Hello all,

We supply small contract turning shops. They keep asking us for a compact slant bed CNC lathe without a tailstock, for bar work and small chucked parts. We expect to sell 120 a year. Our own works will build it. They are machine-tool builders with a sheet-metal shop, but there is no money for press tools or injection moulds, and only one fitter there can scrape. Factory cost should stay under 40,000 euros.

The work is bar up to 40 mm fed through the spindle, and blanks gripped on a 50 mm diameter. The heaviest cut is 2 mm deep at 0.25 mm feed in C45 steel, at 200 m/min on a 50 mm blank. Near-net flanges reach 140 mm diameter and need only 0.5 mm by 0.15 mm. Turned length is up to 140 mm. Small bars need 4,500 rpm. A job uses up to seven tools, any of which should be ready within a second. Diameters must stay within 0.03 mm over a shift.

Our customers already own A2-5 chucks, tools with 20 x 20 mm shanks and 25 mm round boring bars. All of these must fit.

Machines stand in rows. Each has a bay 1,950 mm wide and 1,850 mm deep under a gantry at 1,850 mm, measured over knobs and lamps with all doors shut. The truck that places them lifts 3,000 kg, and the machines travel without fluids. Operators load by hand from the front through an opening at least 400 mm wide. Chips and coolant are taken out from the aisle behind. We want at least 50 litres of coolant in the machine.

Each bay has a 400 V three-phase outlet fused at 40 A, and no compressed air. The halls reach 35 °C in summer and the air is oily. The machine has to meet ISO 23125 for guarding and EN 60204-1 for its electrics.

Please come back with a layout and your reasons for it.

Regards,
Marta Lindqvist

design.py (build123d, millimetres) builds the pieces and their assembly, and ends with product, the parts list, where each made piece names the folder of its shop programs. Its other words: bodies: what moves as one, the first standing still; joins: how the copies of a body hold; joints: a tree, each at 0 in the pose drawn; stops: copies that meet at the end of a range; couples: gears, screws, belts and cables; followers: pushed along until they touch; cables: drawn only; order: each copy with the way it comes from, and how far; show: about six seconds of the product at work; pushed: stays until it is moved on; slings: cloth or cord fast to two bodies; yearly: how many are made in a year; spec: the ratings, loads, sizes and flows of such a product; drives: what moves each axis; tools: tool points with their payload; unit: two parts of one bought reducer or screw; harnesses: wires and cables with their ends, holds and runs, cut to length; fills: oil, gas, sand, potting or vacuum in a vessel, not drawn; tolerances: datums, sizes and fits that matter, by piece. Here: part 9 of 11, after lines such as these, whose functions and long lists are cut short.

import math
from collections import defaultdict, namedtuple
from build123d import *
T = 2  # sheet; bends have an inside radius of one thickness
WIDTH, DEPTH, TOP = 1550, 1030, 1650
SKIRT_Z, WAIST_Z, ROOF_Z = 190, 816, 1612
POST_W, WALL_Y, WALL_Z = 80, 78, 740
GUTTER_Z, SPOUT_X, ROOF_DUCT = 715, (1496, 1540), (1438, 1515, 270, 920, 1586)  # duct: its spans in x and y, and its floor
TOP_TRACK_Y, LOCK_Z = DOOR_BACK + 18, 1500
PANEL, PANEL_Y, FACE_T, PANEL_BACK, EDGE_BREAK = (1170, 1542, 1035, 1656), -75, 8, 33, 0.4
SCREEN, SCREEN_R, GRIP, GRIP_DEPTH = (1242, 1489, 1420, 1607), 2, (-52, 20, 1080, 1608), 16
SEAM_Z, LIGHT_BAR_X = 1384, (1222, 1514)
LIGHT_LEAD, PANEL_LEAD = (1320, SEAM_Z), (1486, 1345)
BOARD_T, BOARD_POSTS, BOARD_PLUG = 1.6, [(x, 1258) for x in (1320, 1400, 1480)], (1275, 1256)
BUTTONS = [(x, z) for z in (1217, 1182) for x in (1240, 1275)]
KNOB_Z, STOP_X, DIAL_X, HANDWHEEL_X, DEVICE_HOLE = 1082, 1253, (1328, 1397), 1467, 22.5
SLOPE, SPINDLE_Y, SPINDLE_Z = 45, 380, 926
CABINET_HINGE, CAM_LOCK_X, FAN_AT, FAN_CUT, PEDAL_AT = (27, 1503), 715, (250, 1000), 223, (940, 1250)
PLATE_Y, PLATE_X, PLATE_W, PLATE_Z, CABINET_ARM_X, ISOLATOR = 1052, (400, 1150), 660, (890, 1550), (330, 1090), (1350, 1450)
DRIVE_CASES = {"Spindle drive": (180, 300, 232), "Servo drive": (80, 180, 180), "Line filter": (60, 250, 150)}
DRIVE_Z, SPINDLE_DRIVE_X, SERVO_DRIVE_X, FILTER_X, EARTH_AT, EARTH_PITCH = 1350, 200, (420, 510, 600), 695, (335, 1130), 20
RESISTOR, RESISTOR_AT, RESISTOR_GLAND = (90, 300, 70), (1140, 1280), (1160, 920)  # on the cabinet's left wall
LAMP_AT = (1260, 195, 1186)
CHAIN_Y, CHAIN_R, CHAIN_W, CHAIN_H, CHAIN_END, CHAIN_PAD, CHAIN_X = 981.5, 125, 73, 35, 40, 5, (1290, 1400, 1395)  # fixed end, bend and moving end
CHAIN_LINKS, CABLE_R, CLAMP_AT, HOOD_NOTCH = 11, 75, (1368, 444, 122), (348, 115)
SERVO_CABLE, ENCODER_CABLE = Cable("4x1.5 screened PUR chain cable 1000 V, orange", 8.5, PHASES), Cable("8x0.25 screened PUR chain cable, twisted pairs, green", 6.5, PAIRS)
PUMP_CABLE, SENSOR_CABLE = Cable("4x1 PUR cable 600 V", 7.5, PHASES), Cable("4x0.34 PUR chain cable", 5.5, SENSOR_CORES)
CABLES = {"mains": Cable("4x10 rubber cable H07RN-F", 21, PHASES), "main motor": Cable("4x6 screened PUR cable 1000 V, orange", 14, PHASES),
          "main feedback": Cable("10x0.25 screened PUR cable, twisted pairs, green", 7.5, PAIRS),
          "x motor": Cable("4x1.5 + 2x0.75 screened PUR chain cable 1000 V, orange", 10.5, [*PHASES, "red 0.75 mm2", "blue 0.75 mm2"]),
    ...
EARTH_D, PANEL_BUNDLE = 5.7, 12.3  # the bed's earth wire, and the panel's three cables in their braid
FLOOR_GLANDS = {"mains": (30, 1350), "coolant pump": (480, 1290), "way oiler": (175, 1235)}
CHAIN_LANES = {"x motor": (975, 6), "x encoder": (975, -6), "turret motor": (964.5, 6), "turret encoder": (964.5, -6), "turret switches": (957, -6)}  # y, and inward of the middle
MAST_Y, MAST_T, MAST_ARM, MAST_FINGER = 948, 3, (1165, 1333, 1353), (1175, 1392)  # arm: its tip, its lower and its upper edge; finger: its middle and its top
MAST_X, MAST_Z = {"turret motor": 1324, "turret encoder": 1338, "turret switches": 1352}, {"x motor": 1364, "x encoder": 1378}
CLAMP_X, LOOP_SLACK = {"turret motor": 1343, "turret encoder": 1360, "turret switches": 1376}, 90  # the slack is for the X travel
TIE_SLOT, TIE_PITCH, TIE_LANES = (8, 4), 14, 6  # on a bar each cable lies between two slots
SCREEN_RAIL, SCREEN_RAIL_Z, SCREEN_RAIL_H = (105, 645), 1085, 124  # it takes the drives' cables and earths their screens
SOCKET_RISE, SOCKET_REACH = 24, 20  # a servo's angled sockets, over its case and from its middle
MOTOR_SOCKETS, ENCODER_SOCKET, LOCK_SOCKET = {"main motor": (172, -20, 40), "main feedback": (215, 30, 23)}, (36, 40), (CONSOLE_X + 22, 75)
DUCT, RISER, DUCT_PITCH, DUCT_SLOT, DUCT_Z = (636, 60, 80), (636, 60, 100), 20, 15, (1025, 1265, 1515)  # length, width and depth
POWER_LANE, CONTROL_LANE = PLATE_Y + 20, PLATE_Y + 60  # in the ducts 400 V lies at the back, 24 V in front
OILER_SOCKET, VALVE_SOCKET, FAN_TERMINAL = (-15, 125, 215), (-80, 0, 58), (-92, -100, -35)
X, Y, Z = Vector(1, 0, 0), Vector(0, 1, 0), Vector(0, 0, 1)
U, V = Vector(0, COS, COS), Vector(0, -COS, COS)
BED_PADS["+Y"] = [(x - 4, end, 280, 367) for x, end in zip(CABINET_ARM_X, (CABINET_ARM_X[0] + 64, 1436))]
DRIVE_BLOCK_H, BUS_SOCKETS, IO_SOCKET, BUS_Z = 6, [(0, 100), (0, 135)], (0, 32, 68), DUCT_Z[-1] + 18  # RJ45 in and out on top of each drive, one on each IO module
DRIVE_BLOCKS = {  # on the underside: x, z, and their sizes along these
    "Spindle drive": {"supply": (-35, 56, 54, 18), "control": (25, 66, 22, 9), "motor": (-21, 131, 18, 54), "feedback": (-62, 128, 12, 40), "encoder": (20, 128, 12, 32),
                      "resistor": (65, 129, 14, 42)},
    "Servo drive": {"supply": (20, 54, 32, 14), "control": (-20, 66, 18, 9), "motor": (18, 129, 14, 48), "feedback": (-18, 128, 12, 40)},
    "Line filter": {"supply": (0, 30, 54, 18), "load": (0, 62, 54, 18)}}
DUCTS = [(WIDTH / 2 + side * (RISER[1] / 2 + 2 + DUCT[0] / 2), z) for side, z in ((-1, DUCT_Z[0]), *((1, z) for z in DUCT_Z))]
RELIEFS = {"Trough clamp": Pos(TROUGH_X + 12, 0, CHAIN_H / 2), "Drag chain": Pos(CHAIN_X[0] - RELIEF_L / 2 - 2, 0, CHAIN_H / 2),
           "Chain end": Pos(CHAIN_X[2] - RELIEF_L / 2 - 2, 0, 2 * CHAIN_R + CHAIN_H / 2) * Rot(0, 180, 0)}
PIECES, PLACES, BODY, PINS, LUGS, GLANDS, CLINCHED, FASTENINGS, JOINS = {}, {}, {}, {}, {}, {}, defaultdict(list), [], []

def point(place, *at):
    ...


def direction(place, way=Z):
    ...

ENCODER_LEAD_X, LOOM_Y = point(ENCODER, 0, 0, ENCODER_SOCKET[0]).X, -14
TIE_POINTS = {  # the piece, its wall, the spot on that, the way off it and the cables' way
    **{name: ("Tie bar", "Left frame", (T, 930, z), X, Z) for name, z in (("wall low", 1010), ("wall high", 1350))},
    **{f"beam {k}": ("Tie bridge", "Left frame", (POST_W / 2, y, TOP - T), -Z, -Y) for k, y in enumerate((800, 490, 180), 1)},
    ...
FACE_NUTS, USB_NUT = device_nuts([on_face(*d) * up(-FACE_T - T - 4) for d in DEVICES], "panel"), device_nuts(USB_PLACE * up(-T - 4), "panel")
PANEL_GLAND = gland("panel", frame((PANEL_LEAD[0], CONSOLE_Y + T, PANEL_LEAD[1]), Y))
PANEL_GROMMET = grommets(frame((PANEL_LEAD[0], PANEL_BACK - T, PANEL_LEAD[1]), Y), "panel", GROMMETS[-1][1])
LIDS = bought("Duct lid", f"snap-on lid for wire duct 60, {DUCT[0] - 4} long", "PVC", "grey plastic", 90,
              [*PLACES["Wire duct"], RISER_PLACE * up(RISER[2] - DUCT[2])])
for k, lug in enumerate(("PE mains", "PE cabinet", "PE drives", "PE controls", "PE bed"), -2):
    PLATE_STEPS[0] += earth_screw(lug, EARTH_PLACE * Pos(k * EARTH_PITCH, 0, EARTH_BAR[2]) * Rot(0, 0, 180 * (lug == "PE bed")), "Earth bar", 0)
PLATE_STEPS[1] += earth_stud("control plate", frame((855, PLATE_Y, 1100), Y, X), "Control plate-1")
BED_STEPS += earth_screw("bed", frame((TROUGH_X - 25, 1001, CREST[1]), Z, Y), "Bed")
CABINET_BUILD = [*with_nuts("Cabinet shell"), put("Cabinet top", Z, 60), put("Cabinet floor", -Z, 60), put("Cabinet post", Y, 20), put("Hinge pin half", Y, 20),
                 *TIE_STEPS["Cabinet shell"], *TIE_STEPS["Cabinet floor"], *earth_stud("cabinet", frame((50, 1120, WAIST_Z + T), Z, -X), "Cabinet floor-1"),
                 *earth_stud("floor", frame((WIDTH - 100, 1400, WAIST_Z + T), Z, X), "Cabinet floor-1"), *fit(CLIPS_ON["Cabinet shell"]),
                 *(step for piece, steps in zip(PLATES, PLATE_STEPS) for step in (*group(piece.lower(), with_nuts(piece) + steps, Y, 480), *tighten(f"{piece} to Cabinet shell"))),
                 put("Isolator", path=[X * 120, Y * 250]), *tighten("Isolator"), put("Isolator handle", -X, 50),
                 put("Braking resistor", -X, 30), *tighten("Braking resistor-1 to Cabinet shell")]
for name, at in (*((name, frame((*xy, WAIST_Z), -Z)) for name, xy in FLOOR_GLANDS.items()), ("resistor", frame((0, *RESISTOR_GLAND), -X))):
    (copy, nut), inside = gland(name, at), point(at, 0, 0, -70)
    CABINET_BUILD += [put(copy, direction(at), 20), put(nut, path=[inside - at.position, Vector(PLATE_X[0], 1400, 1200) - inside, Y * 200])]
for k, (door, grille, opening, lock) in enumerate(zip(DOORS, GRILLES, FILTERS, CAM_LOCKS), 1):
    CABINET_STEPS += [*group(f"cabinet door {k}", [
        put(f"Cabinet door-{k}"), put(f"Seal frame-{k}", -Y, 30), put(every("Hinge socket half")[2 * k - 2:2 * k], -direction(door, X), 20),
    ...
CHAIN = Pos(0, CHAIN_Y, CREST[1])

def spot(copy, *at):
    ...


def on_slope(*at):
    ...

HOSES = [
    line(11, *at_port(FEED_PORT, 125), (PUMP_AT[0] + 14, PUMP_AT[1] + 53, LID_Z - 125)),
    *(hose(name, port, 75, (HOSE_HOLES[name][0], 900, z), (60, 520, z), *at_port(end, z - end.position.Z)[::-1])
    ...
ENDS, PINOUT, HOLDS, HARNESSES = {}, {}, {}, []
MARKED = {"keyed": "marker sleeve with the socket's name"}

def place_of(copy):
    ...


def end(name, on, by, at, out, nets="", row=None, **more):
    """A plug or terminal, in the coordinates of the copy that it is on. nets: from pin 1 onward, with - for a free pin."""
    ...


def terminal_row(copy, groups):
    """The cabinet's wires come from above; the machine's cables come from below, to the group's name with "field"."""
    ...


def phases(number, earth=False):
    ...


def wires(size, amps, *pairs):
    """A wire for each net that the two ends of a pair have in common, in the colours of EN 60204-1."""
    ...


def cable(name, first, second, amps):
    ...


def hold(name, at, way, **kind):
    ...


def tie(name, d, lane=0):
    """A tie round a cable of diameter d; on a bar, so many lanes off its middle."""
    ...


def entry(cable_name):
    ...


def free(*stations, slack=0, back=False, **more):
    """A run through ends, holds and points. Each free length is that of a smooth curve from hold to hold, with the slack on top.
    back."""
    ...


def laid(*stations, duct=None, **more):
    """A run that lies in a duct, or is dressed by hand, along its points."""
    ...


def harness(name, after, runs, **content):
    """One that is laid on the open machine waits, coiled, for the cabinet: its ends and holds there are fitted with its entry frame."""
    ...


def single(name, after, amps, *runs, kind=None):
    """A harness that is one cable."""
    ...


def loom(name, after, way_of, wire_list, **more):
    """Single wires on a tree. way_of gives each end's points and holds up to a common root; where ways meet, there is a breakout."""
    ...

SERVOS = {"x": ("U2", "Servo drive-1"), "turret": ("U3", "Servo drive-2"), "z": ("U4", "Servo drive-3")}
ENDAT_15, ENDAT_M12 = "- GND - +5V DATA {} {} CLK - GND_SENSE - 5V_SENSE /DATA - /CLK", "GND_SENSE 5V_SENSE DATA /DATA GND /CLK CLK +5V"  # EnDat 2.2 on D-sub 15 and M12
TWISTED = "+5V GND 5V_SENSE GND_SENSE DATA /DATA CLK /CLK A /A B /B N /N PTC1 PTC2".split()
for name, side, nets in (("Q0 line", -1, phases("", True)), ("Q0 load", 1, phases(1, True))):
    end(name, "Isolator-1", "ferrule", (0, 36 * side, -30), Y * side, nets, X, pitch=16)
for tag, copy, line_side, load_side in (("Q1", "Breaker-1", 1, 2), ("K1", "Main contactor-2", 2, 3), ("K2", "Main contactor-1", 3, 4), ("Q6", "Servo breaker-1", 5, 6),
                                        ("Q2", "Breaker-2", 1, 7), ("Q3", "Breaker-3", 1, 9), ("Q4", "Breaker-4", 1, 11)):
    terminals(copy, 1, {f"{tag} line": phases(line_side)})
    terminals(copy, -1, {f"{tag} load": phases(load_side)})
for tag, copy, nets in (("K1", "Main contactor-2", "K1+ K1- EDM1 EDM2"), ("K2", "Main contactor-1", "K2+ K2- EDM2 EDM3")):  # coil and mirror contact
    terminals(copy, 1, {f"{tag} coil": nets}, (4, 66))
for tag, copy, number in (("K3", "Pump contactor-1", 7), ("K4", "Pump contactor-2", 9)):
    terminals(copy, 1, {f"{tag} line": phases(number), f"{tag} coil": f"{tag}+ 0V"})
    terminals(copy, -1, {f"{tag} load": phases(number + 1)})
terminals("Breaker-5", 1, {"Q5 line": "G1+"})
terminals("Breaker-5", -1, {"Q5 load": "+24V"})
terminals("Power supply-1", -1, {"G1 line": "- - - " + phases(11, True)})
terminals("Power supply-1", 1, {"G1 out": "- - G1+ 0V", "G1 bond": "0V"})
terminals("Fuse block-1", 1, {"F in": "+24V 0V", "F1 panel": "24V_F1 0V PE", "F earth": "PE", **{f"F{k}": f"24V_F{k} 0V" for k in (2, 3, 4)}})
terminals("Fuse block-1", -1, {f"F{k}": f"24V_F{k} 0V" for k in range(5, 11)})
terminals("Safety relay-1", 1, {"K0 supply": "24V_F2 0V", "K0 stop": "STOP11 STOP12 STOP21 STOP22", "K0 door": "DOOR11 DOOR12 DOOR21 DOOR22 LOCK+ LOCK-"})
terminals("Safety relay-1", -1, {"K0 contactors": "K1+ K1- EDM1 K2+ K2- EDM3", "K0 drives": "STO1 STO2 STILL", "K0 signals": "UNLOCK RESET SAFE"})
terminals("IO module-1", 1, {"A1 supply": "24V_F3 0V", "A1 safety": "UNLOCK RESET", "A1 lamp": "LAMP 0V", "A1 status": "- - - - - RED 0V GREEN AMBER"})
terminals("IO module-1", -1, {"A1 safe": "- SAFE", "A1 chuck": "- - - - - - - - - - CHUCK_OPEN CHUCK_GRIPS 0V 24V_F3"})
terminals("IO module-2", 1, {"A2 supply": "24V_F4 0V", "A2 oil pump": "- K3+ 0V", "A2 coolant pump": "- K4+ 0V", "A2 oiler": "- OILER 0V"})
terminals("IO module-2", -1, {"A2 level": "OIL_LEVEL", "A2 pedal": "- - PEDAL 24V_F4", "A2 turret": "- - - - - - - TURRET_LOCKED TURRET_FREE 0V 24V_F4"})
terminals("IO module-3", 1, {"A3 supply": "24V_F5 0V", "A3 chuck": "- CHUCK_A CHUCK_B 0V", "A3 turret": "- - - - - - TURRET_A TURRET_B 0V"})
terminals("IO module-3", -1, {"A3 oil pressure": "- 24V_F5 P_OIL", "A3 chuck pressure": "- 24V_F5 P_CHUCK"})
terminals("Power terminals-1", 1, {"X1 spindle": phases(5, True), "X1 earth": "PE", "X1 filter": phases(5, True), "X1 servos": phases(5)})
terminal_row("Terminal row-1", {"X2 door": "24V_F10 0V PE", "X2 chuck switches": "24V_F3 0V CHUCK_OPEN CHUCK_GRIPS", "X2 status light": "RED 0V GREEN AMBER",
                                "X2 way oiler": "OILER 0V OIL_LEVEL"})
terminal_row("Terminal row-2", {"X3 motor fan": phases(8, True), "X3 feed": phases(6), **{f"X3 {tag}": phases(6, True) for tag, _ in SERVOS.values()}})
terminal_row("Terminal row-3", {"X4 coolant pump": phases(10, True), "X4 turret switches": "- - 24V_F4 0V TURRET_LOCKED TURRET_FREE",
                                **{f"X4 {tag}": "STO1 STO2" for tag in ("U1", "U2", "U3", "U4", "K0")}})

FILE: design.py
terminal_row("Terminal row-4", {"X5 oil pump": phases(8, True), "X5 motor fan": phases(8), "X5 G1": "PE", "X5 bond": "PE", "X5 F": "PE", "X5 oil pressure": "24V_F5 P_OIL",
                                "X5 chuck pressure": "24V_F5 P_CHUCK", "X5 turret valve": "TURRET_A 0V TURRET_B", "X5 chuck valve": "CHUCK_A 0V CHUCK_B"})
for name, (copy, at) in LUGS.items():
    ENDS[name], PINOUT[name] = {"on": copy, "by": "ring M5", "at": at.position, "out": direction(at, Y), "row": direction(at)}, {"PE": "1"}


def drive_end(tag, copy, name, by, nets, **more):
    piece = copy.rpartition("-")[0]
    x, z, wide, deep = DRIVE_BLOCKS[piece][name]
    end(f"{tag} {name}", copy, by, (x, -DRIVE_CASES[piece][1] / 2 - DRIVE_BLOCK_H, z), -Y, nets, X if wide > deep else Z, **more)
    if by.startswith("D-sub"):
        PINOUT[f"{tag} {name}"] = dict(sorted(PINOUT[f"{tag} {name}"].items(), key=lambda item: TWISTED.index(item[0])))


for tag, copy, name, nets in (("Z1", "Line filter-1", "supply", phases(4)), ("Z1", "Line filter-1", "load", phases(5, True)), ("U1", "Spindle drive-1", "supply", phases(5, True)),
                              ("U1", "Spindle drive-1", "motor", "U V W PE")):
    drive_end(tag, copy, name, "ferrule", nets, pitch=13)
drive_end("U1", "Spindle drive-1", "resistor", "ferrule", "DC+ CHOPPER PE HOT1 HOT2", pitch=7.62)
drive_end("U1", "Spindle drive-1", "control", "pluggable 3.81 5", "24V_F6 0V STO1 STO2 STILL")
drive_end("U1", "Spindle drive-1", "feedback", "D-sub 15", ENDAT_15.format("PTC1", "PTC2"), **MARKED)
drive_end("U1", "Spindle drive-1", "encoder", "D-sub 9", "A /A B /B N /N +5V GND")
for k, (tag, copy) in enumerate(SERVOS.values(), 7):
    drive_end(tag, copy, "supply", "ferrule", phases(6, True), pitch=7.62)
    drive_end(tag, copy, "motor", "ferrule", "U V W PE BRAKE+ BRAKE-", pitch=7.62)
    drive_end(tag, copy, "control", "pluggable 3.81 4", f"24V_F{k} 0V STO1 STO2", **MARKED)
    drive_end(tag, copy, "feedback", "D-sub 15", ENDAT_15.format("-", "-"), **MARKED)

# ---- The cabinet's two looms
FEEDER_D, FEEDER_Y = 16, TIE_POINTS["mains low"][2][1] - 2.5 * TIE_PITCH
SIDE_WAYS = {  # wires that come to a duct from outside the plates
    "Q0 load": [(30, ISOLATOR[0], 1550), (26, FEEDER_Y, 1550), *(tie(name, FEEDER_D, -2.5) for name in ("mains high", "mains low")), (26, FEEDER_Y, DUCT_Z[0]),
                (26, POWER_LANE, DUCT_Z[0]), (80, POWER_LANE, DUCT_Z[0])],
    "cabinet": [(50, DEPTH + 12, WAIST_Z + 8), (50, DEPTH + 12, 960), (80, POWER_LANE, DUCT_Z[0])],
    "pedal": [(*PEDAL_AT, 890), (935, CONTROL_LANE, 890), (935, CONTROL_LANE, DUCT_Z[0])]}
end("pedal", "Pedal socket-1", "solder", (0, 0, -40), -Z, "24V_F4 - - PEDAL", X, pitch=3)


def slot_near(x):
    return round(x - math.remainder(x - WIDTH / 2, DUCT_PITCH))


def in_ducts(lane):
    """The way from a terminal through the nearest slot of the duct that it faces, and along the lane to the foot of the riser."""
    def way_of(name):
        if not (way := SIDE_WAYS.get(name)):
            at, side = ENDS[name]["at"], round(ENDS[name]["out"].Z)
            z = min((z for x, z in DUCTS if abs(x - at.X) < DUCT[0] / 2 and (z - at.Z) * side > 0), key=lambda z: abs(z - at.Z))
            slot, mouth = slot_near(at.X), DUCT[1] / 2 + (4 if abs(z - at.Z) > 75 else -2)
            way = [(0.9 * slot + 0.1 * at.X, max(at.Y, PLATE_Y + 12), z - side * mouth), (slot, lane, z)]
        (x, _, z), riser = way[-1], WIDTH // 2
        slots_on = [s for s in range(riser % DUCT_PITCH, WIDTH, DUCT_PITCH) if min(x, riser) < s < max(x, riser)]
        return [*way, *((s, lane, z) for s in sorted(slots_on, key=lambda s: abs(s - x))), *((riser, lane, level) for level in DUCT_Z[::-1] if level <= z)]
    return way_of


CABINET_WIRED = "Riser duct-1"
loom("cabinet power", CABINET_WIRED, in_ducts(POWER_LANE), [
    *wires("16 mm2 600 V", 33, ("Q0 load", "Q1 line")),
    *wires("10 mm2 600 V", 29, ("Q1 load", "K1 line"), ("K1 load", "K2 line"), ("K2 load", "Z1 supply"), ("Z1 load", "X1 filter")),
    *wires("10 mm2 600 V", 20, ("X1 spindle", "U1 supply")), *wires("10 mm2 600 V", 9, ("X1 servos", "Q6 line")), *wires("4 mm2 600 V", 9, ("Q6 load", "X3 feed")),
    *wires("4 mm2 600 V", 3.6, *((f"X3 {tag}", f"{tag} supply") for tag, _ in SERVOS.values())),
    *wires("1.5 mm2 600 V", 2.1, ("Q2 load", "K3 line"), ("K3 load", "X5 oil pump")), *wires("1.5 mm2 600 V", 0.2, ("X5 motor fan", "X3 motor fan")),
    *wires("1.5 mm2 600 V", 1, ("Q3 load", "K4 line"), ("K4 load", "X4 coolant pump"), ("Q4 load", "G1 line"), ("X5 G1", "G1 line")),
    *wires("10 mm2 600 V", 0, ("Q0 load", "PE mains"), ("PE cabinet", "cabinet"), ("PE drives", "X1 earth"), ("PE controls", "control plate"))])
loom("cabinet control", CABINET_WIRED, in_ducts(CONTROL_LANE), [
    *wires("2.5 mm2", 10, ("G1 out", "Q5 line"), ("Q5 load", "F in"), ("G1 out", "F in"), ("X5 F", "F earth")),
    ["0V>PE", f"G1 bond.{PINOUT['G1 bond']['0V']}", f"X5 bond.{PINOUT['X5 bond']['PE']}", "2.5 mm2 green-yellow", 0],
    *wires("0.75 mm2", 1.5, ("F2", "K0 supply"), ("F3", "A1 supply"), ("F4", "A2 supply"), ("F5", "A3 supply"), *((f"F{k + 5}", f"U{k} control") for k in (1, 2, 3, 4))),
    *wires("0.75 mm2", 1, ("F10", "X2 door"), ("A2 oiler", "X2 way oiler")),
    *wires("0.75 mm2", 0.5, ("K0 contactors", "K1 coil"), ("K0 contactors", "K2 coil"), ("A3 chuck", "X5 chuck valve"), ("A3 turret", "X5 turret valve")),
    *wires("0.75 mm2", 0.2, ("A2 oil pump", "K3 coil"), ("A2 coolant pump", "K4 coil"), ("K1 coil", "K2 coil"), ("K0 drives", "X4 K0"),
           *((f"X4 U{k}", f"U{k} control") for k in (1, 2, 3, 4))),
    ["STILL", f"U1 control.{PINOUT['U1 control']['STILL']}", f"K0 drives.{PINOUT['K0 drives']['STILL']}", "0.5 mm2 dark blue", 0.1],
    *wires("0.5 mm2", 0.1, ("A1 safety", "K0 signals"), ("A1 safe", "K0 signals"), ("A1 status", "X2 status light"), ("A1 chuck", "X2 chuck switches"),
           ("A2 level", "X2 way oiler"), ("A2 pedal", "pedal"), ("A2 turret", "X4 turret switches"), ("A3 oil pressure", "X5 oil pressure"),
           ("A3 chuck pressure", "X5 chuck pressure"))])

# ---- Cables within the cabinet. The IO modules pass the bus on by their side contacts.
BUS_CHAIN = [*list(SERVOS.values())[::-1], ("U1", "Spindle drive-1")]
for tag, copy in BUS_CHAIN:
    for name, (x, z) in zip(("in", "out"), BUS_SOCKETS):
        end(f"{tag} bus {name}", copy, "RJ45", (x, DRIVE_CASES[copy.rpartition("-")[0]][1] / 2 + 2, z), Y, row=X, **MARKED)
for k in (1, 3):
    end(f"A{k} bus", f"IO module-{k}", "RJ45", IO_SOCKET, Y, row=X, **MARKED)
BUS_X, BUS_Y = slot_near(ENDS["A1 bus"]["at"].X), ENDS["A1 bus"]["at"].Y
single("bus to drives", CABINET_WIRED, 0.1, laid("A1 bus", (BUS_X, BUS_Y + 3, BUS_Z - 50), (BUS_X, BUS_Y + 3, BUS_Z), (FILTER_X, BUS_Y + 3, BUS_Z),
                                                 (*tuple(ENDS["U4 bus in"]["at"])[:2], BUS_Z), "U4 bus in", duct="Wire duct-4"), kind="bus")
for k, ((first, _), (second, _)) in enumerate(zip(BUS_CHAIN, BUS_CHAIN[1:]), 1):
    single(f"bus link {k}", CABINET_WIRED, 0.1, free(f"{first} bus out", f"{second} bus in", slack=-40 * (second == "U1")), kind="bus")


def on_screen_rail(plug, d):
    return hold("screen rail", (ENDS[plug]["at"].X, PLATE_Y + SCREEN_RAIL_H + d / 2, SCREEN_RAIL_Z), -Z, tie="Screen rail-1")


def from_drive(name, plug):
    """Down from a drive to its tie on the screen rail."""
    return [plug, on_screen_rail(plug, CABLES[name].d)]


def in_gland(name, way=1):
    copy = GLANDS[name]
    return hold("gland", spot(copy, 0, 0, 8), direction(place_of(copy)) * way, by=copy)


single("resistor", CABINET_WIRED, 3.9, free(*from_drive("resistor", "U1 resistor"), in_gland("resistor"), (-95, RESISTOR_GLAND[0], RESISTOR_GLAND[1] + 75),
                                            end("resistor", "Braking resistor-1", "lead", (RESISTOR_AT[0] - RESISTOR_GLAND[0], -RESISTOR[1] / 2, 55), -Y, "DC+ CHOPPER PE HOT1 HOT2")))
MAINS_X, MAINS_Y, MAINS_D = *FLOOR_GLANDS["mains"], CABLES["mains"].d
ENDS["site"], PINOUT["site"] = {"by": "open", "at": Vector(MAINS_X, MAINS_Y + 230, MAINS_D / 2), "out": -Y}, PINOUT["Q0 line"]  # it goes on to the site's fused outlet
single("mains", LIDS[-1], 33, free("site", (MAINS_X, MAINS_Y, 200), in_gland("mains", -1),
                                   *(tie(name, MAINS_D, 2.5) for name in ("mains low", "mains high")), "Q0 line"))
DOOR_BUNDLE = 10.7
end("cabinet fan", "Filter fan-1", "spring", FAN_TERMINAL, -Y, "24V_F10 0V", X, pitch=5)
harness("fan door", "Filter fan-1",
        [free("X2 door field", (135, 1110, 868), tie("floor back", DOOR_BUNDLE), tie("floor front", DOOR_BUNDLE)),
         free("tie floor front", (105, 1460, 930), tie("door", DOOR_BUNDLE), slack=50, cover="spiral"), free("tie door", "cabinet fan", slack=10), free("tie door", "door 1")],
        cables=[cable("cabinet fan", "X2 door field", "cabinet fan", 1)], wires=wires("4 mm2 flex", 0, ("X2 door field", "door 1")))
harness("filter door", "Outlet filter-1", [free("floor", (WIDTH - 105, 1460, 920), "door 2", slack=50, cover="spiral")], wires=wires("4 mm2 flex", 0, ("floor", "door 2")))
harness("bed earth", "Cable trough-1", [free("PE bed", (ENDS["PE bed"]["at"].X, 1120, 1180), on_screen_rail("PE bed", EARTH_D), entry("bed earth"), (450, DEPTH - 30, 885),
                                             tie("bed earth", EARTH_D), "bed")], wires=wires("10 mm2 600 V", 0, ("PE bed", "bed")))

# ---- Under the cabinet: pumps, valves, transmitters and the oiler
for name, piece, motor_d in (("oil pump", "Oil pump-1", 156), ("coolant pump", "Coolant pump-1", 120)):
    end(name, piece, "M12 power 4", (-motor_d / 2 - 24, 0, 162), Z, phases(8 if name == "oil pump" else 10, True), **MARKED)
for k, name in enumerate(("chuck", "turret"), 1):
    end(f"{name} valve", f"Solenoid valve-{k}", "M12 4", VALVE_SOCKET, -X, f"- {name.upper()}_A 0V {name.upper()}_B", **MARKED)
end("oil pressure", "Pressure transmitter-1", "M12 4", (0, 0, 52), Z, "24V_F5 - P_OIL", **MARKED)
end("chuck pressure", "Pressure transmitter-2", "M12 4", (0, 0, 52), Z, "24V_F5 - P_CHUCK", exit=direction(Rot(0, 0, 150), X), **MARKED)
for name, amps, lane, *points in (("oil pump", 1.9, -2.5), ("oil pressure", 0.02, -0.5, (1162, 1330, 580)), ("chuck pressure", 0.02, 0.5, (1245, 1432, 745)),
                                  ("turret valve", 0.5, 1.5, (1160, 1445, 640)), ("chuck valve", 0.5, 2.5, (1168, 1455, 715))):
    single(name, "Control entry-2", amps, free(f"X5 {name} field", tie("floor", CABLES[name].d, lane), entry(name), *points, name))
single("coolant pump", "Control entry-2", 1, free("X4 coolant pump field", (505, 1125, 866), (485, 1245, 872), in_gland("coolant pump")), free("gland", "coolant pump", slack=15))
single("way oiler", "Control entry-2", 1.05, free("X2 way oiler field", (200, 1120, 872), (178, 1200, 862), in_gland("way oiler"),
                                               end("way oiler", "Way oiler-1", "M12 4", OILER_SOCKET, Y, "OILER - 0V OIL_LEVEL", **MARKED)))

# ---- Belt room: main motor, spindle encoder, chuck switches and status light
end("main motor", "Main motor-1", "M40 4", (*MOTOR_SOCKETS["main motor"][:2], 180), Z, "U V W PE")
end("main feedback", "Main motor-1", "M23 12", (*MOTOR_SOCKETS["main feedback"][:2], 180), Z, ENDAT_M12 + " PTC1 PTC2")
end("motor fan", "Main motor-1", "M12 power 4", (170, 72, 133), Y, phases(8, True), **MARKED)
end("spindle encoder", "Encoder-1", "M12 8", (0, *ENCODER_SOCKET[::-1]), Y, "GND +5V A /A B /B N /N", **MARKED)
end("status light", "Status light-1", "lead", (POST_W / 2, 24, -T - 4.5), Y, "RED 0V GREEN AMBER")
single("main motor", "Main belt-1", 27, free(*from_drive("main motor", "U1 motor"), entry("main motor"), "main motor"))
single("main feedback", "Main belt-1", 0.2, free(*from_drive("main feedback", "U1 feedback"), entry("main feedback"), "main feedback"))
single("motor fan", "Main belt-1", 0.2, free("X3 motor fan field", entry("motor fan"), "motor fan"))

single("spindle encoder", "@roof", 0.1, free(*from_drive("spindle encoder", "U1 encoder"), entry("spindle encoder"),
                                                       *(tie(name, ENCODER_CABLE.d, -1.5) for name in ("wall low", "wall high")),
                                                       *(tie(name, ENCODER_CABLE.d) for name in ("roof 1", "roof 2")), (ENCODER_LEAD_X, SPINDLE_Y, 1500), "spindle encoder"))
single("status light", "@left frame", 0.1, free("X2 status light field", entry("status light"), *(tie(name, SENSOR_CABLE.d, 0.5) for name in ("wall low", "wall high")),
                                                    *(tie(f"beam {k}", SENSOR_CABLE.d) for k in (1, 2, 3)), "status light"))
for k, (name, first, second) in enumerate((("turret", "TURRET_LOCKED", "TURRET_FREE"), ("chuck", "CHUCK_OPEN", "CHUCK_GRIPS"))):
    supply = f"24V_F{4 - k}"
    end(f"{name} switches", f"Switch box-{k + 1}", "M12 4", (47, 0, 8), X, f"{supply} {second} 0V {first}", **MARKED)
    for n, (x, signal) in enumerate(((-10, first), (10, second)), 2 * k + 1):
        end(f"port {n}", f"Switch box-{k + 1}", "M8 4", (x, 0, 20), Z, f"{supply} - 0V {signal}", **MARKED)
        end(f"switch {n}", f"Proximity switch-{n}", "lead", (0, 0, 40), Z, f"{supply} 0V {signal}")
single("chuck switches", "@left frame", 0.05, free("X2 chuck switches field", entry("chuck switches"),
                                                   *(tie(name, SENSOR_CABLE.d) for name in ("hatch", "cover", "stay")), "chuck switches"))
for n, side in ((3, 1), (4, -1)):
    on_stay, low = hold("tie stay", (T + 3, SPINDLE_Y + side * (20 + CABLES["switch"].d / 2), 775 - 6 * side), -Z, tie="Cylinder stay-1"), ENDS[f"port {n}"]["at"].Z - 45
    single(f"chuck switch {n - 2}", "Switch box-2", 0.02, free(f"switch {n}", (-45, SPINDLE_Y + side * 100, 880), on_stay, (45, SPINDLE_Y + side * 26, low),
                                                                (85, SPINDLE_Y + side * 14, low + 22), f"port {n}"), kind="switch")

# ---- Servos. The cables of X and turret lie side by side in trough and drag chain; the turret's go on in a free loop under the hood.
SERVOS_WIRED = "Cable clamp-1"
for name, copy, square, length, side in (("x", "X motor-1", 130, 200, -1), ("turret", "Turret motor-1", 80, 112, -1), ("z", "Z motor-1", 130, 156, 1)):
    x, y = side * SOCKET_REACH, square / 2 + SOCKET_RISE
    end(f"{name} motor", copy, "M23 6" if square > 100 else "M17 6", (x, y, 79 - length), X * side, "U V PE BRAKE+ BRAKE- W" if name == "x" else "U V PE - - W", **MARKED)
    end(f"{name} encoder", copy, "M12 8", (x, y, 44 - length), X * side, ENDAT_M12, **MARKED)
for name, plug, amps in (("z motor", "U4 motor", 5.4), ("z encoder", "U4 feedback", 0.2)):
    single(name, SERVOS_WIRED, amps, free(*from_drive(name, plug), entry(name), name))


def in_chain(name, *start):
    """From the cabinet along the trough and round the chain, clamped at both its ends."""
    y, rise = CHAIN_LANES[name]
    trough, fixed, moving = (hold(piece.lower(), point(CHAIN * at, 0, y - CHAIN_Y, rise), X, by=f"{piece}-1") for piece, at in RELIEFS.items())
    length = 2 * CHAIN_X[1] - HOLDS[fixed]["at"].X - HOLDS[moving]["at"].X + math.pi * (CHAIN_R - rise)
    x = HOLDS[entry(name)]["at"].X
    return [free(*start, entry(name), (x + 10, min(y, 960), 915), (x + 110, y, HOLDS[trough]["at"].Z), trough), laid(trough, fixed, duct="Cable trough-1"),
            {"via": [fixed, round(length), moving], "chain": True}]


def on_mast(name):
    y = MAST_Y + MAST_T + CABLES[name].d / 2
    at, way = ((MAST_X[name], y, sum(MAST_ARM[1:]) / 2), Z) if name in MAST_X else ((MAST_FINGER[0], y, MAST_Z[name]), -X)
    return hold("mast", at, way, tie="Cable mast-1")


for name, plug, amps, slack in (("x motor", "U2 motor", 5.4, 24), ("x encoder", "U2 feedback", 0.2, 8)):
    single(name, SERVOS_WIRED, amps, *in_chain(name, *from_drive(name, plug)),
           free("chain end", on_mast(name), slack=5, back=True), free("mast", name, slack=slack))
for name, plug, amps, *points in (("turret motor", "U3 motor", 5.4), ("turret encoder", "U3 feedback", 0.2),
                                  ("turret switches", None, 0.05, on_slope(1378, 405, 80), on_slope(1352, 412, -70))):
    single(name, SERVOS_WIRED, amps, *in_chain(name, *(from_drive(name, plug) if plug else [f"X4 {name} field"])), free("chain end", on_mast(name), back=True),
           free("mast", hold("slide", on_slope(CLAMP_X[name], *CLAMP_AT[1:]), -U, by="Cable clamp-1"), slack=LOOP_SLACK), free("slide", *points, name))
for n, u in ((1, 285), (2, 305)):
    single(f"turret switch {n}", "Switch box-1", 0.02, free(f"switch {n}", on_slope(1305 - 12 * n, 415, -5), on_slope(1345, u + 35, -22 - 6 * n), f"port {n}"), kind="switch")


# ---- Over the work room: lamp, door lock and the panel's three cables
def to_console(name, plug, y, z):
    """From the top of a device along the upper duct, in the lane y, z, and up through a slot or past its end to the console's entry frame."""
    slot, out = slot_near(ENDS[plug]["at"].X), HOLDS[entry(name)]["at"]
    return laid(plug, (slot, y, DUCT_Z[-1] - 48), (slot, y, z), (out.X, y, z), (out.X, y, out.Z), entry(name), duct="Wire duct-4")


def over_roof(d, lane):
    back, front = (tie(name, d, lane) for name in ("duct back", "duct front"))
    return laid(back, *((HOLDS[back]["at"].X, y, ROOF_DUCT[4] + T + 1 + d / 2) for y in (ROOF_DUCT[3] - 120, ROOF_DUCT[2] + 120)), front, duct="Roof duct-1")


end("work lamp", "Work lamp-1", "M12 4", (0, 0, 292), Z, "LAMP - 0V", **MARKED)
end("door lock", "Door lock-1", "M12 8", (*LOCK_SOCKET, LOCK_Z + 37), Z, "DOOR11 DOOR12 DOOR21 DOOR22 - - LOCK+ LOCK-", **MARKED)
for name, plug, amps, in_duct, lane in (("work lamp", "A1 lamp", 0.35, (1098, 1512), 0.5), ("door lock", "K0 door", 0.3, (1097, 1525), -0.5)):
    roof = over_roof(CABLES[name].d, lane)
    single(name, "Work lamp-1", amps, to_console(name, plug, *in_duct), free(entry(name), "tie duct back"), roof,
           free("tie duct front", tie("lock", CABLES[name].d) if name == "door lock" else (1370, LAMP_AT[1], 1622), name))
end("CNC supply", "Control unit-1", "pluggable 3.81 3", (1385, -18, SCREEN[2]), -Z, "24V_F1 0V PE", X)
end("CNC bus", "Control unit-1", "RJ45", (1355, -18, SCREEN[2]), -Z, row=X, **MARKED)
end("stop button", "Stop collar-1", "ferrule", (0, 0, -40), -Z, "STOP11 STOP12 STOP21 STOP22", X, pitch=4.5)
PANEL_WIRED = USB_NUT[0]
PANEL_CABLES = {"panel supply": ("F1 panel", "CNC supply", 1.8), "bus": ("A3 bus", "CNC bus", 0.1), "stop button": ("K0 stop", "stop button", 0.1)}
harness("panel", PANEL_WIRED, [
    over_roof(PANEL_BUNDLE, 2.5), to_console("panel supply", "F1 panel", 1087, 1528), to_console("stop button", "K0 stop", 1087, 1520),
    free("A3 bus", (1372, BUS_Y + 3, 1486), (1395, BUS_Y + 3, 1545), entry("bus")), *(free(entry(name), "tie duct back") for name in PANEL_CABLES),
    free("tie duct front", tie("console", PANEL_BUNDLE), (1480, 108, 1390), in_gland("panel", -1), cover="braid"),
    free("gland", (1475, -22, 1290), (1420, -5, 1205), tie("panel back", PANEL_BUNDLE), slack=12, cover="braid"),  # this loop pays out as the panel swings
    free("tie panel back", "CNC supply"), free("tie panel back", "CNC bus"),
    free("tie panel back", (1325, 10, 1335), tie("stop", CABLES["stop button"].d), (1262, 10, 1130), "stop button")],
    cables=[cable(name, *ends) for name, ends in PANEL_CABLES.items()])
for name, node in HARNESSES[-1]["holds"].items():  # it is plugged in the open box, tied to the loose back, and led through the console once the panel hangs
    node.setdefault("after", PANEL_GROMMET[0] if node["at"].Y < PANEL_BACK else "@control panel")

# ---- Within the panel
LOOM_D = 7
DIALS = {f"{name} dial": " ".join(f"{name.upper()}_{bit}" for bit in ("COM", 1, 2, 4, 8)) for name in ("feed", "speed")}
end("CNC buttons", "Control unit-1", "JST XH 8", (1258, -20, SCREEN[2]), -Z, " ".join(f"S{k}_13 S{k}_14" for k in (1, 2, 3, 4)), X)
end("CNC dials", "Control unit-1", "JST XH 10", (1298, -20, SCREEN[2]), -Z, " ".join(DIALS.values()), X)
end("CNC handwheel", "Control unit-1", "JST XH 4", (1258, -45, SCREEN[2]), -Z, "+5V GND MPG_A MPG_B", X)
end("CNC keys", "Control unit-1", "JST PH 4", (1290, -45, SCREEN[2]), -Z, "+5V GND SCL SDA", X, **MARKED)
end("CNC light", "Control unit-1", "JST XH 2", (LIGHT_LEAD[0], -45, SCREEN[2]), -Z, "LIGHT 0V", X, fitted_in_place=True)
end("CNC usb", "Control unit-1", "USB-A", (1435, -54, SCREEN[2]), -Z, row=X)
TRUNK = [(1192, LOOM_Y, 1200), tie("panel side", LOOM_D), (1192, LOOM_Y, 1365), (1240, LOOM_Y, 1365)]
LOW_TRUNK = [(DIAL_X[0], LOOM_Y, 1057), tie("panel floor", LOOM_D), (1192, LOOM_Y, 1057), *TRUNK]
PANEL_WAYS = {name: [(*tuple(ENDS[name]["at"])[:2], 1375), TRUNK[-1]] for name in ("CNC buttons", "CNC dials", "CNC handwheel")}
for k, (x, z) in enumerate(BUTTONS, 1):
    PANEL_WAYS[end(f"button {k}", f"Push button-{k}", "solder", (0, 0, -40), -Z, f"S{k}_13 S{k}_14", X, pitch=8)] = [(x, LOOM_Y, z), (x - 10, LOOM_Y, 1200), *TRUNK]
for k, ((name, nets), x) in enumerate(zip(DIALS.items(), DIAL_X)):
    PANEL_WAYS[end(name, f"Override dial-{k + 1}", "solder", (0, 0, -40), -Z, nets, X, pitch=3)] = [(x, LOOM_Y, KNOB_Z), *[(x, LOOM_Y, 1057)] * k, *LOW_TRUNK]
PANEL_WAYS[end("handwheel", "Handwheel base-1", "ferrule", (0, 0, -40), -Z, "+5V GND MPG_A MPG_B", X, pitch=3.81)] = [
    (HANDWHEEL_X, LOOM_Y, KNOB_Z), (HANDWHEEL_X - 25, LOOM_Y, 1057), (DIAL_X[1], LOOM_Y, 1057), *LOW_TRUNK]
loom("panel devices", PANEL_WIRED, PANEL_WAYS.get, wires("AWG24", 0.1, *(("CNC buttons", f"button {k}") for k in (1, 2, 3, 4)), *(("CNC dials", name) for name in DIALS),
                                                         ("CNC handwheel", "handwheel")), cover="ties")
ENDS["keys"], PINOUT["keys"] = {"board": "Key board-1", "ref": "J1", **MARKED}, PINOUT["CNC keys"]
harness("key board", PANEL_WIRED, [laid("keys", (BOARD_PLUG[0], -35, BOARD_PLUG[1]), (1290, -35, 1330), (1290, -45, 1385), "CNC keys", cover="sleeve")],
        wires=[[net, f"keys.{pin}", f"CNC keys.{pin}", f"AWG26 {colour}", 0.1] for (net, pin), colour in zip(PINOUT["keys"].items(), ("red", "black", "yellow", "blue"))])
end("light bar", "Light bar-1", "lead", (LIGHT_LEAD[0], PANEL_Y + 4, SEAM_Z), Y, "LIGHT 0V", X, pitch=1.4)
harness("light bar", PANEL_WIRED, [laid("light bar", (LIGHT_LEAD[0], -45, SEAM_Z), "CNC light")], wires=wires("AWG26", 0.05, ("light bar", "CNC light")))
single("usb", PANEL_WIRED, 0.5, free(end("usb", "USB socket-1", "lead", (0, 0, -40), -Z), (1440, -45, 1180), (1435, -56, 1260), "CNC usb"))
